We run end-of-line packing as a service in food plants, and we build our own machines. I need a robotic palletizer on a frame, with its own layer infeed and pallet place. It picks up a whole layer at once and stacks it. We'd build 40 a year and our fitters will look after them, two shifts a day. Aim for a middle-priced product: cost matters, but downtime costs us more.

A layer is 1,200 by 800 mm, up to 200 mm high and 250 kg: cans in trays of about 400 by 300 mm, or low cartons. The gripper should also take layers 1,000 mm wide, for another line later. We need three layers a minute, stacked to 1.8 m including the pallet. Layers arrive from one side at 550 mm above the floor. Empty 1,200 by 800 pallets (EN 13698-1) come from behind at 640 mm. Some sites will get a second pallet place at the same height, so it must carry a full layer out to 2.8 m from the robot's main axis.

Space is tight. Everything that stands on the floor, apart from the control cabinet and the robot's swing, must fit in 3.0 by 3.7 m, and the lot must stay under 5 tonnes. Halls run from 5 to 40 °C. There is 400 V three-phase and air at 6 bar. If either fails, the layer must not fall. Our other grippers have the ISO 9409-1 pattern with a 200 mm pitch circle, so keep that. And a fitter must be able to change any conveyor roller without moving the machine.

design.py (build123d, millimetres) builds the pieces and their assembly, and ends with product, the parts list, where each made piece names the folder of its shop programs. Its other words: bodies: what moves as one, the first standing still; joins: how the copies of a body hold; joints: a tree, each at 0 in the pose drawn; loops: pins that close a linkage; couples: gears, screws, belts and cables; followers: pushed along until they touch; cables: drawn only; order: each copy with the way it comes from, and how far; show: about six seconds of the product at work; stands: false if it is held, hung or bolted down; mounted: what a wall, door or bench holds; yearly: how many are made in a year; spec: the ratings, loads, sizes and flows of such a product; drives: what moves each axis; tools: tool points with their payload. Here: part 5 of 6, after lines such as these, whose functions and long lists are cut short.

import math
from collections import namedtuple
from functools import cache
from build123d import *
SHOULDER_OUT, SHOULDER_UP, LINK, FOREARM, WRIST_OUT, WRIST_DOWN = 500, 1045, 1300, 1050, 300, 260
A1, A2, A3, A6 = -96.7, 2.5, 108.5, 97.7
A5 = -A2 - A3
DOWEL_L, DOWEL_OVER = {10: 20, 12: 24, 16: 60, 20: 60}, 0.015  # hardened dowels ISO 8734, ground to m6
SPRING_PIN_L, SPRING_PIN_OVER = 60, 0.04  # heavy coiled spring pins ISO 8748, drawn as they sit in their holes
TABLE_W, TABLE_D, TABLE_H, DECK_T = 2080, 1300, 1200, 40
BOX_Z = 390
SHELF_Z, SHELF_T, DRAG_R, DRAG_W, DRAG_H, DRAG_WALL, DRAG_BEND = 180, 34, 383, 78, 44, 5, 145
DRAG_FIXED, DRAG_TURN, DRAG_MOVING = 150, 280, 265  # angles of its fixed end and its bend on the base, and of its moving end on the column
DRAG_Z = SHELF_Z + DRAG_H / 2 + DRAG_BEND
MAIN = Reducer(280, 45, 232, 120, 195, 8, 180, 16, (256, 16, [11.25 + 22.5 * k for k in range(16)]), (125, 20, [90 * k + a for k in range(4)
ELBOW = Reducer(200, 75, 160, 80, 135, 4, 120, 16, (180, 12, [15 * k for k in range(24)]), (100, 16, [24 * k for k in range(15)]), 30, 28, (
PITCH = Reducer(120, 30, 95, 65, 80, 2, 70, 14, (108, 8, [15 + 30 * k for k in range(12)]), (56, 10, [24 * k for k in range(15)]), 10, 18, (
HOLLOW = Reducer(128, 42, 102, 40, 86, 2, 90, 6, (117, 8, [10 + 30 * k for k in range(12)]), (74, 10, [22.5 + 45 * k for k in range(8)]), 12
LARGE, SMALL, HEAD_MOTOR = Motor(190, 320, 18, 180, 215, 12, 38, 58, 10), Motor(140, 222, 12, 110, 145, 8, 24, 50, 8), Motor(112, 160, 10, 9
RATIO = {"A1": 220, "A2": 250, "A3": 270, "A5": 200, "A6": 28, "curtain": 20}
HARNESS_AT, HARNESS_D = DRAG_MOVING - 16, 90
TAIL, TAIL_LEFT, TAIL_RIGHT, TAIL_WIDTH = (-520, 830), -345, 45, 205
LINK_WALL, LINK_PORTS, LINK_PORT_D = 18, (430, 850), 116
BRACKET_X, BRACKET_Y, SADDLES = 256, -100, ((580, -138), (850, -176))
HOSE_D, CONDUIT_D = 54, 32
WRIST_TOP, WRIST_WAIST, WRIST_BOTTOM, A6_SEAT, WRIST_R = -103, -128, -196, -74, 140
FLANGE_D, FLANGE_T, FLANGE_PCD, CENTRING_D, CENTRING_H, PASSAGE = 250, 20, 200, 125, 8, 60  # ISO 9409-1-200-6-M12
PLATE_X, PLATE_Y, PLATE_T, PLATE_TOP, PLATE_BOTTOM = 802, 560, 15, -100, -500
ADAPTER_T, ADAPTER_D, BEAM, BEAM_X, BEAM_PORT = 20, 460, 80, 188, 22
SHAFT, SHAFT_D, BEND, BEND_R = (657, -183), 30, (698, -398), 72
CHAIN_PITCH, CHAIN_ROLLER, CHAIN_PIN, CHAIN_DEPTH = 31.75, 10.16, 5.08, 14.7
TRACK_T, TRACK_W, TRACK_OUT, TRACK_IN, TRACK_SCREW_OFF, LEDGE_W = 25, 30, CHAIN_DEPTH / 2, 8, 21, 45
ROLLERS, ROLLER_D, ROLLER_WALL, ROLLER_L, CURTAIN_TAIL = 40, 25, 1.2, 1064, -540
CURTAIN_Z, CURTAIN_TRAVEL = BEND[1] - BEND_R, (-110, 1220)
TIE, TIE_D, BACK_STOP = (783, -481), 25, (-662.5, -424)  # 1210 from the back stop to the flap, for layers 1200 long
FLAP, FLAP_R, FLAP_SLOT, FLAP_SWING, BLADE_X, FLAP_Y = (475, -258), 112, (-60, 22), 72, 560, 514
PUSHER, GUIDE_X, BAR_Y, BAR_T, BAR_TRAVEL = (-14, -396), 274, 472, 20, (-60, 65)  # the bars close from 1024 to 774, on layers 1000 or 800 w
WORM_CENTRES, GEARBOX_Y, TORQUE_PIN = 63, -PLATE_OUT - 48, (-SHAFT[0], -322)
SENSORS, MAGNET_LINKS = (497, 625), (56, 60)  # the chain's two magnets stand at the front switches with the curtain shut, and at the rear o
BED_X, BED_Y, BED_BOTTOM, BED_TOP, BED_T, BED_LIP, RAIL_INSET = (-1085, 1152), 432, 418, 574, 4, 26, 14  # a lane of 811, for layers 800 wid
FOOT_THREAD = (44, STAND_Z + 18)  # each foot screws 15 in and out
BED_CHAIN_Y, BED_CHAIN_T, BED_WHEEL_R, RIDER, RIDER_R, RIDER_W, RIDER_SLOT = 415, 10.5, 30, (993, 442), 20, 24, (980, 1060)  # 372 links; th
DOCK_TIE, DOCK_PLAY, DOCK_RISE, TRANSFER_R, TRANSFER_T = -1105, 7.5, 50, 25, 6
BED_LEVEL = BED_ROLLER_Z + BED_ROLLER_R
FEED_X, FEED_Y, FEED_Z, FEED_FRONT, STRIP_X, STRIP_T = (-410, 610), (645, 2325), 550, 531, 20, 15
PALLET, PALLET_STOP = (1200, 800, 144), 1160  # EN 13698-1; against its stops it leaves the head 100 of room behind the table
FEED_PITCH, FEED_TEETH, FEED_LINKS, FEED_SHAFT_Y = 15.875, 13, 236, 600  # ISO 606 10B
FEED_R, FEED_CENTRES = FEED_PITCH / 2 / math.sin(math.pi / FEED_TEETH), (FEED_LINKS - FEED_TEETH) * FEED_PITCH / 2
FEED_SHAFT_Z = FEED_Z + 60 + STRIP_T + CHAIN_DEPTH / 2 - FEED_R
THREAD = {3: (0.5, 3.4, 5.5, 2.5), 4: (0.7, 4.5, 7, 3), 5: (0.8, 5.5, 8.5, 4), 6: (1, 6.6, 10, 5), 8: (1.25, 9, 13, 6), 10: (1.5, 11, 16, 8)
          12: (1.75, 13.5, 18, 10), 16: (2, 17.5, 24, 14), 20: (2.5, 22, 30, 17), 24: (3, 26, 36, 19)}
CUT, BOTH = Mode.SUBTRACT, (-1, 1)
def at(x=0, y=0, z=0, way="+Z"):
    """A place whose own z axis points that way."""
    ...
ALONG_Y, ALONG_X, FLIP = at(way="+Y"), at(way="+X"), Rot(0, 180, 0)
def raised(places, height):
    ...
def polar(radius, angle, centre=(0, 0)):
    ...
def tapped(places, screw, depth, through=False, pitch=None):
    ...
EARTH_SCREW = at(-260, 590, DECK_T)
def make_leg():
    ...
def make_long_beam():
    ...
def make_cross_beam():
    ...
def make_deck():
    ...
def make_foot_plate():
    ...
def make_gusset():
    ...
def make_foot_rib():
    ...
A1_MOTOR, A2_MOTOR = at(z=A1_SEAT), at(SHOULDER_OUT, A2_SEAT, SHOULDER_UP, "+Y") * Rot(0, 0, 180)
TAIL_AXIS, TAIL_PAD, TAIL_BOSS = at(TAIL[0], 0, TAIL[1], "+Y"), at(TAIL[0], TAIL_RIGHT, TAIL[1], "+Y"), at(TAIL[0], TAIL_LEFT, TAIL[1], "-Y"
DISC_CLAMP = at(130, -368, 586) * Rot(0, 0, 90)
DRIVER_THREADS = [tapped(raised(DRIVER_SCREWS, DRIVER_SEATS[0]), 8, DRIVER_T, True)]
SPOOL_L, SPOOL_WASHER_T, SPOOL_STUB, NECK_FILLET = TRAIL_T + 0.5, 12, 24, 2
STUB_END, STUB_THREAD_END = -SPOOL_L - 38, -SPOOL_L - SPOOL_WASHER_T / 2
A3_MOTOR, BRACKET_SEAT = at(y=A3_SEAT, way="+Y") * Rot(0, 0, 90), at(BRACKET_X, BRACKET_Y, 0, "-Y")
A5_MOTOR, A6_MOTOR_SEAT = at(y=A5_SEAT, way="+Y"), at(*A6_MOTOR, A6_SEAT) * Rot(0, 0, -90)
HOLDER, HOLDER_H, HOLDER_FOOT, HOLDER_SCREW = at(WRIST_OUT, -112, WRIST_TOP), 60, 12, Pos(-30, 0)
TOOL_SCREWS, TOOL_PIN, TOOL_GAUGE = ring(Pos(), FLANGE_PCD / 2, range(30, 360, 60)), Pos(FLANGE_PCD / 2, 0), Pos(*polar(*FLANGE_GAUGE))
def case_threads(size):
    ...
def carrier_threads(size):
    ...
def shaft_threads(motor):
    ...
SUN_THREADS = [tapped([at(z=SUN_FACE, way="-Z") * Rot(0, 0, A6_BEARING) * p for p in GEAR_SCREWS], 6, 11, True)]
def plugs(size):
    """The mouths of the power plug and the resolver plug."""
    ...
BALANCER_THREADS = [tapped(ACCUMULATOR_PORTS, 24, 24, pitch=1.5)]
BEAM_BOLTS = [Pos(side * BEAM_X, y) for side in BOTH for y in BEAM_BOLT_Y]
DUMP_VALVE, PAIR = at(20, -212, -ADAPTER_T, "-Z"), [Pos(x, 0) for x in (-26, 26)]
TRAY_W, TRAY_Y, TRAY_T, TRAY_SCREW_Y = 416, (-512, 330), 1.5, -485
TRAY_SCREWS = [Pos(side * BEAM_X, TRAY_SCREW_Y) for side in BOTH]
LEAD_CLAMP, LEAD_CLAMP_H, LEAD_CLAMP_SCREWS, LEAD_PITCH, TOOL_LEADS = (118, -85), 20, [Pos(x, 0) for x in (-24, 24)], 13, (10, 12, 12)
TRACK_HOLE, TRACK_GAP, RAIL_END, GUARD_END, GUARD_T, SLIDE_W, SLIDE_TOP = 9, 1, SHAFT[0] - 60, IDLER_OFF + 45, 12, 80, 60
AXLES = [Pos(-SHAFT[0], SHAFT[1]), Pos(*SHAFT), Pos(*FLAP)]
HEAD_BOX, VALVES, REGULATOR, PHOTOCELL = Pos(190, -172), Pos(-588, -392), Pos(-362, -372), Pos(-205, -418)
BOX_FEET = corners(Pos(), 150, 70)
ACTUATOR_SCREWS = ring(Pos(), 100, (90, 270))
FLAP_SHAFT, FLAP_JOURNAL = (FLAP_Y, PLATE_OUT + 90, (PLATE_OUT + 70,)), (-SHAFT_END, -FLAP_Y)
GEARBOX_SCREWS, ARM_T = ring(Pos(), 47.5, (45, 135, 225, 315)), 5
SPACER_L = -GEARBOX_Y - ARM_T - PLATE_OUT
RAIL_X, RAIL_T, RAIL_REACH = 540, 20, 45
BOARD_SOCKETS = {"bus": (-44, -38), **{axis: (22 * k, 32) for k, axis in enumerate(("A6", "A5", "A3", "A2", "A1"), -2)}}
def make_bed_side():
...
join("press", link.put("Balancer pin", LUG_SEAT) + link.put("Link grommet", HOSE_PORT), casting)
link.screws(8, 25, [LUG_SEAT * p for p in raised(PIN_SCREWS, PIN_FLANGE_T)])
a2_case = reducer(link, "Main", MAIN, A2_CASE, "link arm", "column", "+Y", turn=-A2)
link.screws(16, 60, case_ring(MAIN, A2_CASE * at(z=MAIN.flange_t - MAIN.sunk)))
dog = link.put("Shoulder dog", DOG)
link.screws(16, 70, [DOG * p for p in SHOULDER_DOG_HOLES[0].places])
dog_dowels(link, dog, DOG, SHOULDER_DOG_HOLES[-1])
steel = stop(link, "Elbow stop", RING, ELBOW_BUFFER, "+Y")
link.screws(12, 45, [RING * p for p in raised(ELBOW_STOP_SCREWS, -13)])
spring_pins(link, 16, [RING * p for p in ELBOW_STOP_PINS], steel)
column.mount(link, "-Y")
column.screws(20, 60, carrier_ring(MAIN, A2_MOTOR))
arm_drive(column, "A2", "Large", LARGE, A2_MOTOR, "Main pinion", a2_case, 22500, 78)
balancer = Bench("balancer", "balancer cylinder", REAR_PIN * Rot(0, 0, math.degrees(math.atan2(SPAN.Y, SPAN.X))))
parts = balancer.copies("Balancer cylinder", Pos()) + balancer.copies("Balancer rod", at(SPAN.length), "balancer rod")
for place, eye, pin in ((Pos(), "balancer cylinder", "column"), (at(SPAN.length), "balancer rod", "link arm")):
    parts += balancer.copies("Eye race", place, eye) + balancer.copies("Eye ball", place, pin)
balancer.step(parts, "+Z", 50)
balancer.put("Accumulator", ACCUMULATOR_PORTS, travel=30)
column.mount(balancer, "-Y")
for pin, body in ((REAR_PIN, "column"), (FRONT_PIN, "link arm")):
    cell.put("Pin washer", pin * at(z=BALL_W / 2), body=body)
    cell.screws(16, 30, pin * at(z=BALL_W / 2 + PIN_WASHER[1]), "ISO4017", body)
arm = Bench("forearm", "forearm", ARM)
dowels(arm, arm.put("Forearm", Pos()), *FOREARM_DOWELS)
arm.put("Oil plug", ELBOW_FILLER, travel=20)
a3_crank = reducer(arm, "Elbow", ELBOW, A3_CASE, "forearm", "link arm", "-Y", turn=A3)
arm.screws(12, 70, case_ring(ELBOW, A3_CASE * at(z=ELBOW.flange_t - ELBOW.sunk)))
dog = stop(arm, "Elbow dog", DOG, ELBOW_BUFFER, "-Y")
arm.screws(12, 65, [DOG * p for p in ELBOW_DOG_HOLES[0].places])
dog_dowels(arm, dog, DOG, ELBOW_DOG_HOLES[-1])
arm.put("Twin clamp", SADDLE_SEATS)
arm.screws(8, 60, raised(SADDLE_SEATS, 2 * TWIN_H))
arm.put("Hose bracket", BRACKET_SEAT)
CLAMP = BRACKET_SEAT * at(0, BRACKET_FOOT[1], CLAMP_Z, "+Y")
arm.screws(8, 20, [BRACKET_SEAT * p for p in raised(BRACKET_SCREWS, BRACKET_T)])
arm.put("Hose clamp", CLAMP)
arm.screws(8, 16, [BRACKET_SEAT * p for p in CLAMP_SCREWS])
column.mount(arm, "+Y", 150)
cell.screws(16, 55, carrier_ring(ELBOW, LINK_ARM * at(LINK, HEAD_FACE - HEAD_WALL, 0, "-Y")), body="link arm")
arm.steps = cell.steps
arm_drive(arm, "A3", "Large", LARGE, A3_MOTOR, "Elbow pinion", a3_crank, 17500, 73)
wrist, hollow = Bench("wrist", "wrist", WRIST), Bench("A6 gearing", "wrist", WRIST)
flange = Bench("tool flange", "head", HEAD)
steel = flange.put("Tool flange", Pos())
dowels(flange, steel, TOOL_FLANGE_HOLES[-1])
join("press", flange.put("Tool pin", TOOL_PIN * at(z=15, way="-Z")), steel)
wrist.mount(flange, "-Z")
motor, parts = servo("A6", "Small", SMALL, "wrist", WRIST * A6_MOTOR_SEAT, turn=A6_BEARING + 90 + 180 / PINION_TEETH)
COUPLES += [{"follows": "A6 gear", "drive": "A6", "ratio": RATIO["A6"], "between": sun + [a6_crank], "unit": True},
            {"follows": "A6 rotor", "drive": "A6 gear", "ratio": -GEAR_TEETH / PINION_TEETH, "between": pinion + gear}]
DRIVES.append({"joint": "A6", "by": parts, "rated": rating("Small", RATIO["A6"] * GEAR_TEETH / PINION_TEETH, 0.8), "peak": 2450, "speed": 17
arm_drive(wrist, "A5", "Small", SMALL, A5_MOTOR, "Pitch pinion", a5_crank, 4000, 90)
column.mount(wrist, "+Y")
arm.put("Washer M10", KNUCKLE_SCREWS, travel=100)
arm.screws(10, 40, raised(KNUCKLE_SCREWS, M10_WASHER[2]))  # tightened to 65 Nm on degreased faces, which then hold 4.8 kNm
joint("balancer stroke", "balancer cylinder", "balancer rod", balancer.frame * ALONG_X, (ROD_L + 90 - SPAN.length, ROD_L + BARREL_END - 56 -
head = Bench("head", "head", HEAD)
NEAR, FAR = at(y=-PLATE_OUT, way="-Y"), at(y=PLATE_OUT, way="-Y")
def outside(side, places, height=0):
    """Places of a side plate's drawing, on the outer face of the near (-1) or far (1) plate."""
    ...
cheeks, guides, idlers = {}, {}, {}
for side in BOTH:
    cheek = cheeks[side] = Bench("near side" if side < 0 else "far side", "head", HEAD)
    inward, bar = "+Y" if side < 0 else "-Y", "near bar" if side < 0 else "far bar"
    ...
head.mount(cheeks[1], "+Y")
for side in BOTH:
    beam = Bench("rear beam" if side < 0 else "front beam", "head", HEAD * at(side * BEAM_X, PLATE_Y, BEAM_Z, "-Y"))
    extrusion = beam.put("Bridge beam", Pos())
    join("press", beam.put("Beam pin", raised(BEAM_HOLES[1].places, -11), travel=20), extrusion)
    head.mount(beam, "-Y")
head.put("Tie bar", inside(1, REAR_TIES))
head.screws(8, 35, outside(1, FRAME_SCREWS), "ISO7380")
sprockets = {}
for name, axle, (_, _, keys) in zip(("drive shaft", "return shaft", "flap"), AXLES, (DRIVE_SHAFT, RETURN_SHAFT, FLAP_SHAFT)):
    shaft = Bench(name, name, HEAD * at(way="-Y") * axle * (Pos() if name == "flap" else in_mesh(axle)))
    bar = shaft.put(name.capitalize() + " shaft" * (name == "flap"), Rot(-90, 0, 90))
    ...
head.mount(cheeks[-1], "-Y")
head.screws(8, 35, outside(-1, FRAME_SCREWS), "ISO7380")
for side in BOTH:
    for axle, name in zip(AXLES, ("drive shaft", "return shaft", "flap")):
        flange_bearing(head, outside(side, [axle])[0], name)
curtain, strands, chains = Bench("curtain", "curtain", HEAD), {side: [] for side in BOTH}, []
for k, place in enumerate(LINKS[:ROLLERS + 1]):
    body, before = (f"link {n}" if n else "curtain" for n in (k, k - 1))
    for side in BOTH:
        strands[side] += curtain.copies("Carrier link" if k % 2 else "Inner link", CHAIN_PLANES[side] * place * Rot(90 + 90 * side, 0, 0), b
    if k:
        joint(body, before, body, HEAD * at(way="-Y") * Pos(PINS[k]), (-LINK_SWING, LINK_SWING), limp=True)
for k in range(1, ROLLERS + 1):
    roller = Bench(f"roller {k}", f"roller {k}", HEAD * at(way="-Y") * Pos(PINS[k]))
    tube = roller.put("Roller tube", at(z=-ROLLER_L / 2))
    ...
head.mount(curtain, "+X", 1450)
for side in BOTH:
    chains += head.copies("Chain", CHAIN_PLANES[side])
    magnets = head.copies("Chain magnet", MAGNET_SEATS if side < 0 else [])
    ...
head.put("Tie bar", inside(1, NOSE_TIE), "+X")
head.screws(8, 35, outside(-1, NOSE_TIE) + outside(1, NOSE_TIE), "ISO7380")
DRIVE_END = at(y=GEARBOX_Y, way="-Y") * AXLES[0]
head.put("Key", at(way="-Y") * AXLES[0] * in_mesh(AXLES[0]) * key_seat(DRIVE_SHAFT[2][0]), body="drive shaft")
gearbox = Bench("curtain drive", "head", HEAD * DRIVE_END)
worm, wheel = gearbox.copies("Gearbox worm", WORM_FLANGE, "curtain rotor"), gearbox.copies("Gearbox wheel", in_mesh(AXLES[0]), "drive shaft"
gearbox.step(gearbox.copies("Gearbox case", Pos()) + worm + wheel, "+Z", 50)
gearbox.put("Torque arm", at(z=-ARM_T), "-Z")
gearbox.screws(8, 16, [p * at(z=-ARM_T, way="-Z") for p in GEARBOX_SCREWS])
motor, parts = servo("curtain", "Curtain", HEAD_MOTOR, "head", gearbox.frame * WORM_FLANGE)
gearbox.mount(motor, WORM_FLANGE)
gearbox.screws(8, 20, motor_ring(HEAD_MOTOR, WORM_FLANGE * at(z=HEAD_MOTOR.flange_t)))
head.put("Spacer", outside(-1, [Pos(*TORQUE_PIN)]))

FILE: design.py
head.mount(gearbox, "-Y")
head.screws(10, 60, outside(-1, [Pos(*TORQUE_PIN)], SPACER_L + ARM_T), "ISO4017")
MM_A_DEGREE = CHAIN_PITCH / 2 / SPROCKET_STEP
joint("curtain drive", "head", "drive shaft", HEAD * at(way="-Y") * AXLES[0], [v / MM_A_DEGREE for v in CURTAIN_TRAVEL])
joint("return shaft", "head", "return shaft", HEAD * at(way="-Y") * AXLES[1])
joint("curtain", "head", "curtain", HEAD * at(CURTAIN_TAIL, 0, CURTAIN_Z, "+X"), CURTAIN_TRAVEL, "slide")
COUPLES += [{"follows": "curtain rotor", "drive": "curtain drive", "ratio": RATIO["curtain"], "between": worm + wheel, "unit": True},
            *[{"follows": "return shaft", "drive": "curtain drive", "ratio": 1, "between": [sprockets["return shaft"][k], sprockets["drive shaft"][k]], "belt": chain} for k, chain in enumerate(chains)],
            *[{"follows": name, "drive": "curtain drive", "between": [*wheel, sprockets["drive shaft"][k]], "belt": chains[k], "crossed": "take-up" in name} for name, (wheel, k) in idlers.items()],
            {"follows": "curtain", "drive": "curtain drive", "ratio": round(MM_A_DEGREE, 5), "between": [strands[-1][0], sprockets["drive shaft"][0]], "belt": chains[0]}]
DRIVES.append({"joint": "curtain drive", "by": parts, "rated": rating("Curtain", RATIO["curtain"], 0.75), "peak": 200, "speed": 900, "brake": True})

# Flap drive
ACTUATOR = outside(1, AXLES[2:], SPACER_L)[0]
head.put("Key", at(way="-Y") * AXLES[2] * key_seat(FLAP_SHAFT[2][0]), body="flap")
head.put("Spacer", outside(1, [AXLES[2] * p for p in ACTUATOR_SCREWS]))
actuator = head.copies("Flap actuator", ACTUATOR) + head.copies("Flap vane", ACTUATOR, "flap")
head.step(actuator, "+Y", 100)
head.screws(10, 60, [ACTUATOR * p for p in raised(ACTUATOR_SCREWS, 7.5)], "ISO4017")
joint("flap", "head", "flap", HEAD * at(way="-Y") * AXLES[2], (0, FLAP_SWING))
DRIVES.append({"joint": "flap", "by": actuator, "rated": 135, "peak": 150, "speed": 90})


def head_moves(*moves):
    return [point(Pos(-HEAD.position) * HEAD * at(*move)) for move in moves]


# Air parts, sensors and the adapter
head.put("Head box", outside(-1, [HEAD_BOX]))
head.screws(5, 12, outside(-1, [HEAD_BOX * p for p in BOX_FEET], 4))
head.put("Head lid", outside(-1, [HEAD_BOX], HEAD_CASE[2]))
head.screws(4, 16, outside(-1, [HEAD_BOX * p for p in lid_screws(HEAD_CASE)], 7))
head.put("Valve group", outside(-1, [VALVES]))
head.screws(5, 20, outside(-1, [VALVES * p for p in PAIR], 14))
head.put("Regulator", outside(-1, [REGULATOR]))
head.screws(5, 12, outside(-1, [REGULATOR * p for p in PAIR], 6))
head.put("Photocell", outside(-1, [PHOTOCELL]))
SENSOR_RAILS = [at(0, -PLATE_Y - PLATE_T / 2, PLATE_TOP), at(0, -PLATE_Y - PLATE_T / 2, PLATE_TOP + RAIL_T) * FLIP]
SWITCHES = [at(side * x, RAIL_REACH - PLATE_Y - PLATE_T / 2, PLATE_TOP + RAIL_T) for side in BOTH for x in SENSORS]
head.put("Sensor rail", SENSOR_RAILS, "+Z")
head.screws(5, 30, [at(side * x, -PLATE_Y - PLATE_T / 2, PLATE_TOP + RAIL_T) for side in BOTH for x in (400, 600)])
head.put("Curtain switch", SWITCHES)
adapter = Bench("adapter", "head", HEAD)
adapter.put("Adapter plate", at(z=-ADAPTER_T))
adapter.put("Dump valve", DUMP_VALVE)
adapter.screws(5, 16, [DUMP_VALVE * p for p in raised(PAIR, 6)])
head.mount(adapter, "+Z")
tray = Bench("lead tray", "head", HEAD)
UNDER_TRAY = at(z=PLATE_TOP - TRAY_T, way="-Z")
tray.put("Lead tray", at(z=PLATE_TOP - TRAY_T))
tray.put("Lead clamp", at(*LEAD_CLAMP, PLATE_TOP))
tray.screws(5, 10, [Pos(*LEAD_CLAMP) * p * UNDER_TRAY for p in LEAD_CLAMP_SCREWS], "ISO7380")
head.mount(tray, None, path=head_moves((0, 0, -30), (1100, 0)))
head.screws(5, 10, [p * UNDER_TRAY for p in TRAY_SCREWS], "ISO7380")
head.put("Washer M10", BEAM_BOLTS, travel=10)
head.screws(10, 120, raised(BEAM_BOLTS, M10_WASHER[2]), "ISO4017")  # tightened to 35 Nm, which the hollow beams bear
head.put("Beam washer", [p * UNDER_TRAY for p in BEAM_BOLTS], travel=20)
head.put("Nut", [p * UNDER_TRAY * at(z=BEAM_WASHER[2]) for p in BEAM_BOLTS], travel=20)
head.put("Centring ring", at(z=-CENTRING_H))
cell.mount(head, "-Z", 200)
TOOL_SEATS = [HEAD * p * at(z=-ADAPTER_T, way="-Z") for p in TOOL_SCREWS]
cell.put("Tool washer", TOOL_SEATS, body="head")
cell.screws(12, 45, raised(TOOL_SEATS, TOOL_WASHER[2]), body="head")  # tightened to 110 Nm; the washers press on the adapter with 120 MPa
cell.steps[-2:] = [{"put": step["put"], "path": head_moves((0, 0, -47), (0, 300), (40, 0), (0, 420))} for step in cell.steps[-2:]]  # they come in between the beams


# ---------------------------------------------------------------- cables
# The cabinet is separate; its cables end at the sockets of the base box.
# Rails: 400 V three-phase from six drives (A1 to A3 48 A peak on 6 mm2, A5 and A6 20 A on 2.5 mm2, curtain 12 A on 1.5 mm2);
#   24 V 8 A for the brakes, switched by each drive, two cores in each power cable; 24 V 1 A for the resolver board, in its data cable;
#   24 V 2 A for the head's sensors and valves, in the tool bus, each on its own input; air at 6 bar;
#   400 V 2 A for the conveyor and 1.2 A for the infeed, from a plain and a reversing contactor;
#   24 V 15 A for the two motor rollers (7.5 A peak each), from a contactor of its own, with a run signal in each lead.
# Each rail has its breaker in the cabinet. Earth runs in every power cable to the motors, whose bare flanges bond the links; the table has its own lead.
# Each arm resolver and winding sensor has a lead to a socket of the resolver board, which answers the cabinet over RS-485.
# The board stores each axis's count of turns when the brakes close, and compares the resolver's angle at the next start; the zero gauges set the count anew.
# The curtain's resolver runs straight to its drive. Curtain switches, dump valve and valve terminal end in the head box;
#   the sensors of both cylinders, the flap's end switches and the pressure switch end at the valve terminal's inputs. The arm moves only while they report a closed, clamped head.
# The stop buttons and gates of the cell drop all the cabinet's contactors on two channels: all brakes close, and the curtain stays shut.
#   One second later, at standstill, the dump valve vents bars and flap if the head's photocell sees no layer; with a layer aboard, the valve terminal's coils lose their current instead, so nothing moves.
#   Without current the dump valve keeps its position. If the plant's air fails, its non-return inlet keeps the layer clamped.

CABLES = []


def route(body, frame, *stations):
    """Stations are x, y, z and the cable's direction there."""
    return [(body, (frame * Pos(*s[:3])).position, ((frame * Pos(*s[3:])).position - frame.position).normalized()) for s in stations]


def strand(stations, radius, angle):
    """One cable of a bundle: it keeps its place beside the bundle's middle."""
    out, side = [], Vector(0.1, 0.2, 1)
    for body, spot, way in stations:
        side = (side - way * side.dot(way)).normalized()
        u, v = polar(radius, angle)
        out.append((body, spot + side * u + way.cross(side) * v, way))
    return out


def backward(stations):
    return [(body, spot, -way) for body, spot, way in stations[::-1]]


def into(body, place):
    return route(body, place, (0, 0, 0, 0, 0, -1))


def socket(body, frame, size, k):
    return into(body, frame * at(*plugs(size)[k], "-Z"))


def cable(d, stations, finish="black rubber"):
    CABLES.append({"d": d, "finish": finish, "through": [[body, [round(v, 1) for v in spot], [round(v, 3) for v in way]] for body, spot, way in stations]})


def in_drum(out, up):
    """From the base box through the drag chain to the column's disc, for a lead that lies so far outward and upward of the lower run's middle."""
    radius, bend, lower, upper, hole = DRAG_R + out, DRAG_BEND - up, DRAG_Z - DRAG_BEND + up, DRAG_Z + DRAG_BEND - up, Rot(0, 0, HARNESS_AT)

    def round_drum(angle, z, climb=0):
        """climb 0 runs anticlockwise, 90 straight up and 180 clockwise."""
        along, rise = polar(1, climb)
        return (*polar(radius, angle), z, *polar(along, angle + 90), rise)

    turn = [round_drum(DRAG_TURN + math.degrees(math.asin(polar(bend, climb)[1] / radius)), DRAG_Z - polar(bend, climb)[0], climb) for climb in (0, 45, 90, 135, 180)]
    runs = [[round_drum(end + k * (DRAG_TURN - end) / 4, z, climb) for k in range(4)] for end, z, climb in ((DRAG_FIXED, lower, 0), (DRAG_MOVING + A1, upper, 180))]
    return (route("ground", ROBOT, *[(-out, y, BOX_Z + up, 0, -1, 0) for y in (540, 425)], round_drum(110, BOX_Z - 45 + up, -40), *runs[0], *turn, *runs[1][:0:-1])
            + route("column", COLUMN, round_drum(DRAG_MOVING - 4, upper, 180)) + route("column", COLUMN * hole, *[(radius, -up, z, 0, 0, 1) for z in (570, 598)]))


ORANGE_CABLE, GREEN_CABLE, AIR = "#e07018 plastic", "#3f7d1f plastic", "#1548c8 plastic"
# The chain's bend rolls round by half of A1's turn. The leads lie in it side by side, in two layers, and bend there at ten diameters or more
IN_DRUM = {name: in_drum(out, up) for up, layer in ((-8, {"A1": -24, "A2": -7, "A3": 10, "bus": 25}), (8, {"A5": -25, "A6": -12.5, "curtain": 0.5, "tool bus": 14, "air": 26.5})) for name, out in layer.items()}
ALONG_LINK = (route("column", COLUMN, (-10, -362, 668, 1, -0.05, -0.1), *[(*point(DISC_CLAMP * at(0, end, CLAMP_H)), 1, 0, 0) for end in (25, -18)])
              + route("link arm", LINK_ARM, (150, -500, -350, 0.7, -0.25, 0.65), (285, -490, -70, 0.55, 0.45, 0.7), (LINK_PORTS[0], -335, 0, 0.6, 0.8, 0), (590, -260, 0, 1, 0, 0), (1140, -269, 0, 1, 0, 0),
                      (1285, -400, -5, 0.15, -1, -0.1), (1315, -528, -135, 0.1, 0, -1))
              + route("forearm", ARM * CLAMP, (0, -90, CLAMP_H, 0, 1, 0), (0, 22, CLAMP_H, 0, 1, 0)))


def along_forearm(side):
    """One of the two conduits in the twin clamps."""
    return route("forearm", ARM, (345, -135, 140 + 19 * side, 1, 0, -0.45), *[(x + end, y - TWIN_H, side * TWIN, 1, 0, 0) for x, y in SADDLES for end in (-15, 15)])


WRIST_CONDUIT = along_forearm(-1) + route("forearm", ARM, (FOREARM - 10, -235, 5, 1, -0.1, 0.5)) + route("wrist", WRIST, (105, -195, -85, 1, 0.6, 0), (170, -80, -45, 0.1, 1, 0.4))
# The tool conduit is held on the wrist and ends at the mouth of A6, so it does not twist
TOOL_CONDUIT = (along_forearm(1) + route("forearm", ARM, (FOREARM - 10, -280, 30, 1, -0.35, 0.6)) + route("wrist", WRIST, (95, -290, -80, 1, 0.1, -0.45))
                + route("wrist", WRIST * HOLDER, *[(0, y, HOLDER_H, 0, 1, 0) for y in (-12, 12)]) + route("wrist", WRIST, (WRIST_OUT, -8.3, WRIST_TOP, 0, 0.4, -0.917)))
A3_CONDUIT = route("forearm", ARM, (254, -120, 190, -0.05, 1, 0.7), (232, -10, 228, -0.35, 1, 0), (175, 110, 190, -0.5, 0.7, -0.6))

def from_board(name):
    """From a socket of the resolver board, out through its gland and under the column's tail."""
    k = list(BOARD_SOCKETS).index(name)
    (x, y), (gx, gy, gz) = BOARD_SOCKETS[name], point(BOARD_GLANDS[k])
    return (route("column", COLUMN * TAIL_PAD, (x, y, 18, (gx - x) / 40, 0.5, 1), (gx, gy - 6, gz, 0, 1, 0), (gx, gy + 25, gz, 0, 1, 0))
            + route("column", COLUMN, (TAIL[0] + gx, 0, 640, 0, -1, 0), (TAIL[0] + gx + 20, -190, 632, 0.3, -1, 0), (-330, -268 + 8 * k, 625, 1, 0, 0)))


cable(8, IN_DRUM["bus"] + route("column", COLUMN, (-215, -290, 665, -1, 0.4, 0)) + backward(from_board("bus")))
cable(14, IN_DRUM["A1"] + route("column", COLUMN, (-75, -275, 665, 0.5, 1, 0), (-28, -170, 626, 0.1, 1, 0)) + socket("column", COLUMN * A1_MOTOR, LARGE, 0))
cable(7, from_board("A1") + route("column", COLUMN, (-80, -222, 690, 1, 0.2, 0.2)) + socket("column", COLUMN * A1_MOTOR, LARGE, 1))
cable(14, IN_DRUM["A2"] + route("column", COLUMN, (-20, -270, 700, 1, 0.8, 0), (132, -70, 700, 0.4, 1, 0), (260, 20, 740, 1, 0, 0.6), (470, 15, 900, 1, 0, 0.6)) + socket("column", COLUMN * A2_MOTOR, LARGE, 0))
cable(7, from_board("A2") + route("column", COLUMN, (0, -215, 725, 1, 0.3, 0), (132, -70, 725, 0.4, 1, 0), (400, 110, 880, 1, 0.3, 0.7)) + socket("column", COLUMN * A2_MOTOR, LARGE, 1))
for k, (d, angle) in enumerate(((14, 0), (7, 45))):
    lead = strand(ALONG_LINK, 15, angle) + strand(A3_CONDUIT, 3.5 + 3.5 * k, 180 * k) + route("forearm", ARM, (128 + 22 * k, 160 + 25 * k, 85 - 40 * k, -0.2, 0.3 + 0.4 * k, -1))
    cable(d, (from_board("A3") if k else IN_DRUM["A3"]) + lead + socket("forearm", ARM * A3_MOTOR, LARGE, k))
for k, (d, angle) in enumerate(((11, 90), (7, 130))):
    lead = strand(ALONG_LINK, 15, angle) + strand(WRIST_CONDUIT, 6 + 2 * k, 90 * k) + route("wrist", WRIST, (162 + 12 * k, 20, 20, -0.1, 1, 0.4), (70 + 10 * k, 92 + 60 * k, 96, -1, 0.2 + 0.4 * k, 0))
    cable(d, (from_board("A5") if k else IN_DRUM["A5"]) + lead + socket("wrist", WRIST * A5_MOTOR, SMALL, k))
for k, (d, angle) in enumerate(((11, 170), (7, 210))):
    lead = strand(ALONG_LINK, 15, angle) + strand(WRIST_CONDUIT, 6 + 2 * k, 180 + 90 * k) + route("wrist", WRIST, (212 + 14 * k, 90 - 50 * k, -42 + 60 * k, 0.5, 1, 0.4 * k))
    cable(d, (from_board("A6") if k else IN_DRUM["A6"]) + lead + socket("wrist", WRIST * A6_MOTOR_SEAT, SMALL, k))

# Corrugated conduit protects the leads from clamp to clamp
for d, stations in ((HOSE_D, ALONG_LINK[1:]), (26, A3_CONDUIT), (CONDUIT_D, WRIST_CONDUIT), (CONDUIT_D, TOOL_CONDUIT)):
    cable(d, stations)

# Tool lines
CURTAIN_MOTOR = HEAD * DRIVE_END * WORM_FLANGE
BOX_GLANDS = [HEAD * NEAR * HEAD_BOX * p for p in HEAD_GLANDS]


def gland(place, to_terminal=33):
    return route("head", place, (0, 0, 22, 0, 0, -1), (0, 0, -to_terminal, 0, 0, -1))


def tool_lead(k, name, radius, angle):
    """From the mouth of A6 each torsion-rated lead runs free for 2 m, round the tray to its clamp: 350 degrees twist it by less than 180 a metre."""
    aside, lying, (x, y) = (k - 1) * LEAD_PITCH, PLATE_TOP + 7, LEAD_CLAMP
    slack = [(-12, -105, -80, 260), (-8, -290, lying, 285), (35, -425, lying, 270), (-30, -490, lying, 180), (-95, -425, lying, 95), (-126, 185, lying, 90), (-4, 307, lying, 0), (x, 185, lying, 270),
             *[(x, y + end, PLATE_TOP + LEAD_CLAMP_H / 2, 270) for end in (12, -12)]]
    return (IN_DRUM[name] + strand(ALONG_LINK, radius, angle) + strand(TOOL_CONDUIT + route("wrist", WRIST, *[(WRIST_OUT, 0, z, 0, 0, -1) for z in (WRIST_TOP - 40, 10 - WRIST_DOWN)]), 7, 120 * k)
            + route("head", HEAD, *[(*polar(aside, way + 90, spot), z, *polar(1, way), 0) for *spot, z, way in slack]))


for k, lead in enumerate((("curtain", 0, 0), ("tool bus", 15, 255))):
    cable(12, tool_lead(k + 1, *lead) + route("head", HEAD, (105 + 15 * k, -280, -60, 0, -1, 0.1), (100 + 18 * k, -520, -35, 0.05, -1, 0.3), (118 + 20 * k, -593, -20 + 25 * k, 0.8, -0.6, 0.2 * k))
          + into("head", HEAD * NEAR * HEAD_BOX * HEAD_SOCKETS[k] * at(z=SOCKET_L)))
AIR_IN, *AIR_OUT = (into("head", HEAD * DUMP_VALVE * p) for p in raised(AIR_PORTS, 16))
cable(10, tool_lead(0, "air", 15, 305) + AIR_IN)
cable(5, backward(into("head", HEAD * DUMP_VALVE * DUMP_PLUG)) + route("head", HEAD, (40, -530, -70, 0, -1, 0), (38, -609, -110, 0, -0.2, -1)) + gland(HEAD * NEAR * HEAD_BOX * SIDE_GLANDS[2], 30))
for k, inlet in enumerate((REGULATOR * at(20, 0, 28, "+X"), VALVES * at(46, 38, 40, "+X"))):  # working air and pilot air
    drop = route("head", HEAD, (74 + 11 * k, -530, -50, 0, -1, 0), (56 + 11 * k, -595, -140, 0, 0, -1), (64 + 11 * k, -589, -280, 0, 0, -1), (-10, -585 - 26 * k, -341, -1, 0, -0.1), (-290, -595 - 40 * k, -358 + 30 * k, -1, 0, -0.1))
    cable(10, backward(AIR_OUT[k]) + drop + into("head", HEAD * NEAR * inlet), AIR)
cable(10, backward(into("head", HEAD * NEAR * REGULATOR * at(-20, 0, 28, "-X"))) + into("head", HEAD * NEAR * VALVES * at(46, 25, 28, "+X")), AIR)
for k, (d, finish) in enumerate(((12, ORANGE_CABLE), (8, GREEN_CABLE))):
    y, r = -651 - 28 * k, 54 + 8 * k
    cable(d, backward(gland(HEAD * NEAR * HEAD_BOX * SIDE_GLANDS[k], 30))
          + route("head", HEAD, (32 - 14 * k, -617, -270, -0.1, -0.1, -1), (-60, -627 - 12 * k, -345, -1, 0, -0.2), (-270, y + 4, -350, -1, 0, 0), (-470, y, -400 - r, -1, 0, 0), (-470 - r, y - 4, -400, 0, 0, 1),
                  (-470, y - 7, -400 + r, 1, 0, 0), (-470 + r, y - 10, -400, 0, 0, -1), (-470, y - 14, -400 - r, -1, 0, 0), (-476 - r, y - 18, -385, 0, 0, 1), (-530 + 50 * k, -680 + 19 * k, -245, 0, 0, 1))
          + socket("head", CURTAIN_MOTOR, HEAD_MOTOR, k), finish)


def spare(x, y, z, radius, start, quarters):
    """A lead's spare length, coiled anticlockwise as seen from the near side."""
    spots = [(polar(radius, start + 90 * k, (x, z)), polar(1, start + 90 * k + 90)) for k in range(quarters + 1)]
    return [(u, y - 1.5 * k, w, du, 0, dw) for k, ((u, w), (du, dw)) in enumerate(spots)]


for k, switch in enumerate(SWITCHES):
    x, edge = switch.position.X, 330 + 8 * k if k > 1 else 84 - 6 * k
    over = ([(x + 35, -560, -25, 0.6, -1, -0.4), (x + 140, -585, -82, 1, 0, 0), (20, -587, -86 - 6 * k, 1, 0, 0), (edge, -585, -200, 0, 0, -1)] if k < 2
            else [*spare(x - 22, -545, -38, 30, 90, 4), (x - 75, -584, -110, -0.5, -0.1, -1), (edge, -591, -250, -0.6, 0, -1)])
    cable(5, backward(into("head", HEAD * switch * at(z=SENSOR_L - SWITCH_REACH))) + route("head", HEAD, *over, ((edge + 125 + 26 * (k + 2)) / 2, -601, -315, 1 if k < 2 else -1, 0, 0)) + gland(BOX_GLANDS[k + 2]))
CELL_PLUG = at(z=SENSOR_L - CELL_REACH)
cable(5, backward(into("head", HEAD * NEAR * PHOTOCELL * CELL_PLUG)) + route("head", HEAD, *spare(-135, -630, -400, 36, 270, 8), (-60, -618, -338, 1, 0.3, 0.2), (80, -605, -330, 1, 0, 0.3)) + gland(BOX_GLANDS[0]))
cable(7, backward(into("head", HEAD * NEAR * VALVES * at(13, 44, 32, "+Y"))) + route("head", HEAD, (-520, -601, -315, 1, 0, 0), (-20, -597, -328, 1, 0, 0), (100, -601, -338, 1, 0, 0.2)) + gland(BOX_GLANDS[1]))
for k, z in enumerate((18, 150)):  # a tube to each end of each cylinder, and to both sides of the vane
    near, far = (into("head", HEAD * outside(side, [Pos(*PUSHER)])[0] * at(0, 48, z, "+Y")) for side in BOTH)
    valve = {name: backward(into("head", HEAD * NEAR * VALVES * ports[k] * at(z=14))) for name, ports in VALVE_PORTS.items()}
    cable(6, valve["near bar"] + route("head", HEAD, (-500, -601, -478 - 8 * k, 1, 0, 0), (-260, -595, -460 - 8 * k, 1, 0, 0.2), (-110, -620, -420, 0.6, -0.5 * k, 1), (-45, -575 - z, -322, 1, 0, 0)) + near)
    x = -BEND[0] - 4 + 8 * k
    across = route("head", HEAD, (-680, -601, -480 + 8 * k, -1, 0, 0), (-712, -620, -430, 0, -0.2, 1), (x, -575, BEND[1], 0, 1, 0), (x, 575, BEND[1], 0, 1, 0), (-620, 615, -372 - 8 * k, 1, 0, 0.2))
    cable(6, valve["far bar"] + across + route("head", HEAD, (-60, 575 + z, -315, 1, 0, 0)) + far)
    over = route("head", HEAD, (-260, 582, -60 - 7 * k, 1, 0, 0.6), (-100, 582, -6 - 7 * k, 1, 0, 0), (240, 582, -6 - 7 * k, 1, 0, 0), (315, 605 + 10 * k, -70, 0.5, 0.5, -1), (340, 675 + 35 * k, -205, 0, 0.2, -1))
    cable(6, valve["flap"] + strand(across, 8, 0) + over + into("head", HEAD * ACTUATOR * VANE_PORTS[k] * at(z=12)), AIR)
INPUTS = [backward(into("head", HEAD * NEAR * VALVES * p)) for p in VALVE_INPUTS]
near, far = (into("head", HEAD * outside(side, [Pos(*PUSHER)])[0] * PUSHER_SWITCH) for side in BOTH)
for k, onward in enumerate((route("head", HEAD, (-60, 635, -330, 1, 0, 0)) + far, route("head", HEAD, (0, 605, -262, 1, 0, 0)) + into("head", HEAD * ACTUATOR * at(75, 0, 25, "+X")))):
    x = -BEND[0] - 4 + 8 * k
    cable(4, INPUTS[k] + route("head", HEAD, (-665, -655, -408 + 6 * k, -1, 0, 0), (x, -575, BEND[1] + 15, 0, 1, 0), (x, 575, BEND[1] + 15, 0, 1, 0), (-620, 615, -350 + 6 * k, 1, 0, 0.2)) + onward)
cable(4, INPUTS[2] + route("head", HEAD, (-590, -650, -365, 1, 0, 0.3), (-450, -617, -312, 1, 0, 0), (-60, -620, -318, 1, 0, 0)) + near)
cable(4, INPUTS[3] + route("head", HEAD, (-590, -645, -350, 1, 0, 0.3), (-400, -605, -305, 1, 0, 0)) + into("head", HEAD * NEAR * REGULATOR * at(0, 24, 35, "+Y")))

# Air from the plant's lockable valve at the rear leg, the conveyors' leads, and the table's earth
BASE_ENDS = {name: into("ground", drum.frame * BASE_BOX * port * at(z=16)) for name, port in BASE_PORTS.items()}


def to_base(name, plug, *stations):
    """A lead along stations, then up behind the table to its port."""
    _, port, way = BASE_ENDS[name][0]
    x = port.X - way.X * (port.Z - TABLE_H) / 3
    return backward(into("ground", plug)) + route("ground", Pos(), *stations, (x, TABLE_D / 2 + 10, TABLE_H + 10, 0, 0, 1)) + BASE_ENDS[name]


cable(7, backward(into("ground", at(z=TABLE_H - DECK_T + 5) * EARTH_SCREW)) + BASE_ENDS["earth"], "#9bb018 plastic")
for k, bulge in enumerate((1075, 1125)):
    cable(10, route("ground", Pos(), (1020, 660, 760, 1, 0, 0.5), (bulge, 662, 950, 0, 0, 1), (1000, 662, 1135 + 12 * k, -1, 0, 0.1), (360, 662, 1160 + 12 * k, -1, 0, 0), (250 + 12 * k, 640, 1330, 0, -0.4, 1))
          + BASE_ENDS[f"air {k + 1}"], AIR)
cable(7, to_base("infeed", FEED_DRIVE * FEED_PLUG, (-450, 670, 900, 0.4, -0.2, 1)))
cable(5, to_base("bed cell", SENSOR_POST * POST_HOLES[0].places[0] * CELL_PLUG, (1056, 620, 700, 0, 1, 0.5), (980, 660, 900, -0.3, 0, 1), (820, 658, 1120, -1, 0, 0), (400, 658, 1120, -1, 0, 0)))
for k, (name, place) in enumerate(zip(("stop cell", "entry cell"), PALLET_CELLS)):
    x, y, _ = point(place)
    cable(5, to_base(name, place * CELL_PLUG, (x + 8, y - 50, FEED_Z - 15, 0.1, -1, 0.2), *[(x + 14, along, FEED_Z + 14 + 8 * k, 0, -1, 0) for along in (y - 140, 920)],
                     (x + 14, 800, FEED_Z - 30, 0.2, -1, -0.4), (720, 700 + 8 * k, FEED_Z - 50, 1, -0.2, 0), (860 + 8 * k, 658, 760, 0, 0, 1), (720, 658, 1100 + 8 * k, -1, 0, 0), (410, 658, 1100 + 8 * k, -1, 0, 0)))
NOSE_PLUGS = {"transfer cell": NOSE_CELL * CELL_PLUG, **{name: place * TRANSFER_LEAD for name, place in TRANSFERS.items()}}
for k, (name, plug) in enumerate(NOSE_PLUGS.items()):
    arch = [(DOCK_TIE, BED_Y, 604 + 8 * k, 1, 0.4, 0.4)] if k else []
    cable(6 if k else 5, to_base(name, plug, *arch, (-1048, 520 - 8 * k, 690, 0, 0.3, 1), (-1052, 630, 930 + 12 * k, 0, 1, 1),
                                 (-1020, 662, 980 + 12 * k, 1, 0, 1), (-780, 658, 1100 + 8 * k, 1, 0, 0), (-430, 658, 1100 + 8 * k, 1, 0, 0)))
COIL = [(*polar(22, 90 * k, (-424, 480)), 660 + 6 * k, *polar(1, 90 * k + 90), 0.17) for k in range(45)]
cable(7, to_base("conveyor", BED_DRIVE * at(-78, 0, -60, "-X"), (800, 120, 280, -1, 0.3, 0), (-300, 470, 330, -1, 0.3, 0.3), (-402, 452, 600, 0, 0, 1), *COIL, (-380, 620, 935, 0.3, 1, 0.1), (-340, 660, 1000, 0.2, 0, 1)))

# ---------------------------------------------------------------- pieces

ORANGE, BLACK, GREY, YELLOW, SILVER = "#f25c05 paint", "#17161a paint", "#b4b3b8 paint", "#d9a012 paint", "aluminium"
S235, S355, C45, ALU, POM, PU = "mild steel S235", "structural steel S355", "steel C45", "aluminium 6061-T6", "acetal (POM)", "rubber PU"
MADE = [
    (S355, BLACK, "Leg, Long beam, Cross beam, Deck, Foot plate, Gusset, Foot rib"),
    ("ductile iron", ORANGE, "Base, Column, Link arm"),
    ("aluminium A356", ORANGE, "Forearm, Wrist housing"),
    (S235, BLACK, "Front drum, Rear drum, Drum band, Hose bracket, Case front, Case back"),
    (S355, ORANGE, "Elbow stop, Elbow dog, Shoulder stop, Shoulder dog"),
    (S355, "zinc steel", "Stop track, Spool washer"),
    ("alloy steel 42CrMo4", "steel", "Balancer pin, Stop spool, Pinion cap"),
    ("alloy steel 42CrMo4", ORANGE, "Tool flange"),
    ("case-hardening steel 16MnCr5", "steel", "Wrist gear, Wrist pinion"),
    (POM, "#eee6e2 plastic", "Foot block"),
    (POM, "#141416 plastic", "Outer track, Inner track, Bottom track, Bottom rail, Top rail, Short rail, Idler guard, Roller bush, Wear strip, Chain guide"),
    (ALU, "#a9a8a4 paint", "Side plate"),
    (ALU, SILVER, "Adapter plate, Tie bar, Ledge, Side bar, Sensor rail, Spacer"),
    ("aluminium 6063-T6", SILVER, "Bridge beam"),
    ("aluminium 5052-H32", SILVER, "Lead tray"),
    ("aluminium 1050-H14", SILVER, "Crush pad"),
    ("stainless steel 304", "stainless steel", "Roller tube, Guide rod"),
    (C45, "zinc steel", "Drive shaft, Return shaft, Feed shaft, Idler stud, Centring ring"),
    (S235, "zinc steel", "Pin washer, Take-up slide, Jack bracket, Torque arm, Flap shaft, Flap journal, Flap arm, Flap stub, Flap blade, Flap tube"),
    (S235, GREY, "Bed side, Chain side, Stand leg, Stand tie, Stand brace, Brace plate, Bearer, Motor bed, Horn, Transfer cheek, Foot pad, Sensor post"),
    (S235, GREY, "Feed rail, Feed leg, Feed bearer, Feed cheek, Idler cheek, Pallet stop, Rail tab"),
    ("FR4", "green plastic", "Resolver board"),
    (S235, YELLOW, "Guide rail, Far rail, Feed guide, End guard"),
]
PIECES = {name: {"folder": name.lower().replace(" ", "_").replace("-", "_"), "material": material, "finish": finish} for material, finish, names in MADE for name in names.split(", ")}
PIECES.update({name: {"bought": standard} for name, standard in STANDARD.items()})
PIECES.update({"Rail nut": {"bought": "ISO4032 M6"}, "Nut": {"bought": "ISO4032 M10"}, "Set screw": {"bought": "ISO4026 M6x6"}, "Base washer": {"bought": "ISO7089 M24"}, "Base pin": {"bought": "ISO2338 20x60"},
               "Tool pin": {"bought": "ISO2338 12x30"}, "Large O-ring": {"bought": "ORING 175x3"}, "Small O-ring": {"bought": "ORING 105x3"},
               "Jack nut": {"bought": "ISO4032 M8"}, "Spool nut": {"bought": "ISO4032 M24"}, "Foot nut": {"bought": "ISO4032 M16"}, "Washer M10": {"bought": "ISO7089 M10"}, "Beam pin": {"bought": "ISO2338 6x20"}})


def female(sets):
    return [{"male": False, "d": h.d, "pitch": h.pitch, "from": point(p), "to": point(p * at(z=-h.depth))} for h in sets for p in h.places]


def male(d, pitch, z0, z1):
    return [{"male": True, "d": d, "pitch": pitch, "from": [0, 0, z0], "to": [0, 0, z1]}]

def buy(piece, unit, grams, finish="steel", material=C45, threads=None):
    PIECES[piece] = {"bought": unit, "grams": grams, "finish": finish, "material": material, **({"threads": threads} if threads else {})}


for kind, size, unit, grams, pinion, pinion_grams in (
        ("Main", MAIN, "cycloidal reducer 560 mm, 22500 Nm at start and stop", (57000, 66000, 400, 5600, 23000, 2100), "Main pinion", 3200),
        ("Elbow", ELBOW, "cycloidal reducer 400 mm, 17500 Nm at start and stop", (36000, 29000, 250, 2300, 10500, 700), "Elbow pinion", 3100),
        ("Pitch", PITCH, "cycloidal reducer 240 mm, 4000 Nm at start and stop", (6200, 6600, 90, 500, 2200, 150), "Pitch pinion", 350),
        ("Hollow", HOLLOW, "hollow cycloidal reducer 256 mm, 2450 Nm at start and stop", (7800, 6900, 100, 520, 1900, 130), "Hollow reducer sun", 1400)):
    buy(f"{kind} reducer case", unit, grams[0], ORANGE, threads=female(case_threads(size)))
    buy(f"{kind} reducer carrier", unit, grams[1], "blackened steel", threads=female(carrier_threads(size)))
    buy(f"{kind} reducer seal", unit, grams[2], "black rubber", "rubber FKM")
    buy(f"{kind} reducer gasket", unit, 10, "black rubber", "rubber FKM")
    for part, weight in zip(("bearing", "disc", "crank"), grams[3:]):
        buy(f"{kind} reducer {part}", unit, weight)
    buy(pinion, unit, pinion_grams, threads=female(SUN_THREADS) if size is HOLLOW else None)
for kind, size, unit, grams in (("Large", LARGE, "AC servomotor 400 V 8 kW 48 Nm with 24 V brake and resolver", (13000, 11500, 12000, 5500, 500, 400)),
                                ("Small", SMALL, "AC servomotor 400 V 3 kW 16 Nm with 24 V brake and resolver", (4800, 3200, 3600, 2200, 250, 280)),
                                ("Curtain", HEAD_MOTOR, "AC servomotor 400 V 1.7 kW 7 Nm with 24 V brake and resolver", (2400, 1200, 1500, 1000, 150, 200))):
    for part, weight, finish in zip(("case", "rotor", "stator", "brake", "resolver", "bearing"), grams, (BLACK, "steel", "copper", "blackened steel", "brass", "steel")):
        buy(f"{kind} motor {part}", unit, weight, finish, ALU if part == "case" else C45, female(shaft_threads(size)) if part == "rotor" else None)
BALANCER, GEARBOX, CHAIN = "hydraulic balancer cylinder 90/45 x 350, 250 bar, with sealed PTFE-lined spherical eyes GE 60", "worm gearbox size 63, 20:1, hollow shaft 30", "double-pitch roller chain ISO 210B, 114 links, 40 pins extended, with two NdFeB switching magnets 20 x 8 x 6"
BEARING, CYLINDER, VANE = "flange bearing UCFC 206", "pneumatic cylinder ISO 21287 50 x 125 with position sensor, 6 bar", "pneumatic double-vane actuator 150 Nm with set stops and end switches, 6 bar"
CONVEYOR_ROLLER, GEAR_MOTOR = "conveyor roller 80 x 856 with sprocket", "gear motor 400 V 0.75 kW 72 rpm"
buy("Balancer cylinder", BALANCER, 22500, BLACK, threads=female(BALANCER_THREADS))
buy("Balancer rod", BALANCER, 12000, "chrome")
buy("Eye race", BALANCER, 470)
buy("Eye ball", BALANCER, 560, "chrome")
buy("Buffer", "polyurethane stop buffer 44 x 32 with stud M10", 85, "#eee6e2 plastic", PU, male(10, 1.5, 0, -16))
buy("Stop tyre", "polyurethane buffer ring 66 x 54.5 x 21", 28, "#eee6e2 plastic", PU)
buy("Diamond pin", "diamond dowel pin 20 m6 x 60, hardened and ground", 125, material="bearing steel 100Cr6")
for d, grams in ((10, 10), (12, 18)):
    buy(f"Diamond pin {d}", f"diamond dowel pin {d} m6 x {DOWEL_L[d]}, hardened and ground", grams, material="bearing steel 100Cr6")
for d, solid, coiled in ((16, 94, 64), (20, 147, 100)):
    buy(f"Dowel {d}", f"hardened dowel pin ISO 8734 {d} x {DOWEL_L[d]}", solid, material="bearing steel 100Cr6")
    buy(f"Spring pin {d}", f"heavy coiled spring pin ISO 8748 {d} x {SPRING_PIN_L}", coiled, "blackened steel", "spring steel")
PIECES["Stop spool"]["threads"] = male(SPOOL_STUB, THREAD[SPOOL_STUB][0], STUB_END, STUB_THREAD_END)
buy("Drag chain", "self-supporting rotary drag chain 78 x 44, bend radius 145, ring radius 383, with separators and a steel end bracket", 3600, "black plastic", "PA6-GF30")
buy("Drag driver", "driver bracket for a rotary drag chain 78 x 44", 560, "zinc steel", S235, female(DRIVER_THREADS))
buy("Accumulator", "nitrogen diaphragm accumulator 2 l, 250 bar", 7500, BLACK, threads=male(24, 1.5, 0, -18))
buy("Locking bolt", "hexagon bolt M10 x 20 with captive ribbed lock washer", 28, "zinc steel", threads=male(10, 1.5, -LOCK_WASHER[2], -20))
buy("Track screw", "shoulder screw 8 x 25 with M6 thread", 16, "zinc steel", threads=male(6, 1, -TRACK_T, -TRACK_T - 9))
buy("Guard screw", "shoulder screw 8 x 12 with M6 thread", 11, "zinc steel", threads=male(6, 1, -GUARD_T, -GUARD_T - 9))
buy("Beam washer", "hardened washer DIN 6340 10.5", 16, "zinc steel")
buy("Tool washer", "hardened washer DIN 6340 13", 32, "zinc steel")
buy("Strip screw", "button screw M6 x 12 with captive washer", 5, "zinc steel", threads=male(6, 1, -TRACK_WASHER[2], -12))
buy("Sleeve", "compression limiter 14 x 11 x 16", 7, "zinc steel")
buy("Drum grommet", "cable grommet 110, bore 84", 170, "black rubber", "rubber EPDM")
buy("Disc grommet", "cable grommet 90, bore 74", 110, "black rubber", "rubber EPDM")
buy("Link grommet", "cable grommet 116, bore 100", 120, "black rubber", "rubber EPDM")
buy("Oil plug", "magnetic oil plug DIN 908 M12 x 1.5", 15, threads=male(12, 1.5, 0, -10))
buy("Wrist seal", "radial shaft seal 70 x 90 x 10", 40, "black rubber", "rubber FKM")
buy("Hose clamp", "split hose clamp 54 with steel thread inserts", 170, "black plastic", "PA6", female(CLAMP_THREADS))
buy("Twin clamp", "split twin conduit clamp 32 with a steel sleeve for its screw", 90, "black plastic", "PA6")
buy("Conduit holder", "split conduit holder 32 with a steel sleeve for its screw", 70, "black plastic", "PA6")
buy("Lead clamp", "split clamp for three leads of 10 to 12 with steel thread inserts", 30, "black plastic", "PA6", female(LEAD_CLAMP_THREADS))
buy("Base box", "junction box 320 x 260 with terminals and heavy-duty supply inlet 400 V", 5200, BLACK, ALU, female(BASE_BOX_THREADS + [tapped(lid_screws(BASE_CASE), 4, 12)]))
buy("Base lid", "gasketed lid 320 x 260", 900, BLACK, ALU)
buy("Board box", "die-cast enclosure 170 x 130 with glands", 650, BLACK, ALU, female(BOARD_THREADS + [tapped(lid_screws(BOARD_CASE), 4, 12)]))
buy("Board lid", "gasketed lid 170 x 130", 280, BLACK, ALU)
buy("Head box", "junction box 190 x 145 with bus terminals, glands and two keyed M23 sockets", 480, "#b9b6b0 plastic", "ABS V0", female([tapped(lid_screws(HEAD_CASE), 4, 12)]))
buy("Head lid", "gasketed lid 190 x 145", 130, "#b9b6b0 plastic", "ABS V0")
buy("Gearbox case", GEARBOX, 3600, SILVER, "aluminium A380", female(GEARBOX_THREADS))
buy("Gearbox wheel", GEARBOX, 1900)
buy("Gearbox worm", GEARBOX, 800)
for piece, grams in (("Inner link", 22), ("Carrier link", 24), ("Chain", 1420), ("Chain magnet", 7)):
    buy(piece, CHAIN, grams, "blackened steel")
buy("Sprocket", "double-cut sprocket for ISO 210B, 17 teeth, bore 30, keyway under a tooth", 560, threads=female(SPROCKET_THREADS))
for piece, grams in (("Idler wheel", 200), ("Take-up wheel", 540), ("Idler hub", 45)):
    buy(piece, "chain idler wheel on a sealed ball bearing, bore 12", grams, "blackened steel")
buy("Guide bush", "flanged linear plain bearing 25, long aluminium housing with bronze liners", 390, "#85858c paint", ALU)
buy("Key", "parallel key DIN 6885 A 8 x 7 x 28", 11)
buy("Bearing housing", BEARING, 950, "#101c15 paint", "cast iron")
buy("Bearing insert", BEARING, 320, threads=female(INSERT_THREADS))
buy("Pusher cylinder", CYLINDER, 950, "#3a3a3e paint", ALU, female(PUSHER_THREADS))
buy("Pusher piston", CYLINDER, 480, "chrome", threads=female(PISTON_THREADS))
buy("Flap actuator", VANE, 3400, SILVER, ALU)
buy("Flap vane", VANE, 1900)
buy("Valve group", "valve terminal, three 5/2 double-solenoid valves 24 V 1 W and four sensor inputs", 700, "#6c6c70 paint", ALU)
buy("Dump valve", "monitored soft-start and exhaust valve G1/4 with two 24 V 2 W coils, detented spool, hand override and a non-return inlet", 370, SILVER, ALU)
buy("Regulator", "air regulator G1/4 with gauge and pressure switch", 320, SILVER, ALU)
buy("Curtain switch", "magnetic switch M12 24 V, 1 mT", 35, "brass", "brass C360", male(12, 1, 0, -SWITCH_REACH))
buy("Photocell", "diffuse photocell M12 24 V", 35, "brass", "brass C360", male(12, 1, 0, -CELL_REACH))
buy("Levelling foot", "levelling foot 110 with anchor hole, M16", 520, "#202022 paint", threads=male(16, 2, *FOOT_THREAD))
buy("Bed spindle", CONVEYOR_ROLLER, 2200, threads=female(SPINDLE_THREADS))
buy("Bed roller", CONVEYOR_ROLLER, 4800, "zinc steel")
for piece, grams in (("Sprung spindle", 2150), ("Spindle tip", 25), ("Sprung roller", 4800)):
    buy(piece, CONVEYOR_ROLLER + " and spring-loaded hexagon spindle 11", grams, "zinc steel")
MOTOR_ROLLER = "motor roller 50 x 864, 24 V 50 W 0.3 m/s, with its driver built in and a polyurethane sleeve"
buy("Transfer motor", MOTOR_ROLLER, 2300, threads=female(TRANSFER_THREADS))
buy("Transfer roller", MOTOR_ROLLER, 1800, "black plastic")
buy("Rider bolt", "cup head square neck bolt ISO 8678 M10 x 40", 34, "zinc steel", threads=male(10, 1.5, -14, -40))
buy("Bed chain", "roller chain ISO 08B-1, 372 links", 3300, "blackened steel")
buy("Bed motor", GEAR_MOTOR, 24000, "#1d2029 paint", ALU)
buy("Bed motor shaft", GEAR_MOTOR, 1200)
buy("Chain rider", "polyethylene chain rider 40 x 24 with a steel sleeve", 45, "black plastic", "HDPE")
buy("Feed chain", f"roller chain ISO 10B-1 with straight plates, {FEED_LINKS} links", 3800, "blackened steel")
buy("Feed sprocket", "sprocket ISO 10B-1, 13 teeth, bore 30, keyway under a tooth", 330, threads=female(SPROCKET_THREADS))
for piece, grams in (("Feed idler", 140), ("Feed idler hub", 95)):
    buy(piece, "chain idler wheel 10B on a sealed ball bearing, long hub, bore 10", grams, "blackened steel")
for piece, grams, finish, material in (("Feed motor", 11500, "#1d2029 paint", ALU), ("Feed motor hub", 550, "steel", C45)):
    buy(piece, "worm gear motor 400 V 0.37 kW 35 rpm with brake, hollow shaft 30", grams, finish, material)


def flange_at(x, y, z, turn=0):
    out, down = math.hypot(x, y) - SHOULDER_OUT - WRIST_OUT, LINK_ARM.position.Z - z - WRIST_DOWN
    a1 = math.degrees(math.atan2(y, x)) % -360
    a3 = math.degrees(math.acos((out ** 2 + down ** 2 - LINK ** 2 - FOREARM ** 2) / (2 * LINK * FOREARM)))
    along, across = polar(FOREARM, a3, (LINK, 0))
    a2 = math.degrees(math.atan2(down, out) - math.atan2(across, along))
    return {axis: round(angle, 2) for axis, angle in (("A1", a1 - A1), ("A2", a2 - A2), ("A3", a3 - A3), ("A5", -a2 - a3 - A5), ("A6", turn - a1 - A6))}


DOCK_X, DOCK_Z = DOCK_TIE - TIE[0], BED_LEVEL - ROLLER_D / 2 - CURTAIN_Z
# The layer lies against the flap, so its middle is behind the flange; turned end for end, the head centres it on the pallet within A1's range
LAYER_X, STACK_TURN = BLADE_X - PALLET[0] / 2, -180
STACK, FIRST_LAYER_Z = (sum(FEED_X) / 2 + STRIP_X + LAYER_X, PALLET_STOP + PALLET[1] / 2), FEED_SHAFT_Z + FEED_R + CHAIN_DEPTH / 2 + PALLET[2] + 15 - PLATE_BOTTOM


def copies(name, piece):
    return [place * piece for place in PLACES[name]]


if __name__ == "__main__":
    assembly = Compound(children=[
        *copies("Foot plate", make_foot_plate()),  # Foot plate
        *copies("Leg", make_leg()),  # Leg
        *copies("Foot rib", make_foot_rib()),  # Foot rib
        *copies("Gusset", make_gusset()),  # Gusset
        *copies("Long beam", make_long_beam()),  # Long beam
        *copies("Cross beam", make_cross_beam()),  # Cross beam
        *copies("Deck", make_deck()),  # Deck
        *copies("Stand leg", make_stand_leg()),  # Stand leg
        *copies("Stand tie", make_stand_tie()),  # Stand tie
        *copies("Stand brace", make_stand_brace()),  # Stand brace
        *copies("Brace plate", make_brace_plate()),  # Brace plate
        *copies("Foot pad", make_foot_pad()),  # Foot pad
        *copies("Bearer", make_bearer()),  # Bearer
        *copies("Motor bed", make_motor_bed()),  # Motor bed
        *copies("Bed side", make_bed_side()),  # Bed side
        *copies("Chain side", make_chain_side()),  # Chain side
        *copies("Horn", make_horn()),  # Horn
        *copies("Sensor post", make_sensor_post()),  # Sensor post
        *copies("Transfer cheek", make_transfer_cheek()),  # Transfer cheek
        *copies("Foot nut", nut(16, 24, 14.8)),  # Foot nut
        *copies("Levelling foot", make_levelling_foot()),  # Levelling foot
        *copies("Bed motor", make_bed_motor()),  # Bed motor
        *copies("Bed motor shaft", make_bed_motor_shaft()),  # Bed motor shaft
        *copies("Nut", nut(10, 16, 8.4)),  # Nut
        *copies("Bed roller", make_bed_roller()),  # Bed roller
        *copies("Bed spindle", make_bed_spindle()),  # Bed spindle
        *copies("Sprung roller", make_bed_roller()),  # Sprung roller
        *copies("Sprung spindle", make_sprung_spindle()),  # Sprung spindle
        *copies("Spindle tip", make_spindle_tip()),  # Spindle tip
        *copies("Bed chain", make_bed_chain()),  # Bed chain
        *copies("Chain rider", washer(2 * RIDER_R, 10.5, RIDER_W)),  # Chain rider
        *copies("Rider bolt", make_rider_bolt()),  # Rider bolt
        *copies("Case front", make_case_front()),  # Case front
        *copies("Case back", make_case_back()),  # Case back
        *copies("Guide rail", make_guide_rail()),  # Guide rail
        *copies("Rail nut", nut(6, 10, 5.2)),  # Rail nut
        *copies("Far rail", make_far_rail()),  # Far rail
        *copies("Chain guide", make_chain_guide()),  # Chain guide
        *copies("Photocell", sensor(CELL_REACH)),  # Photocell
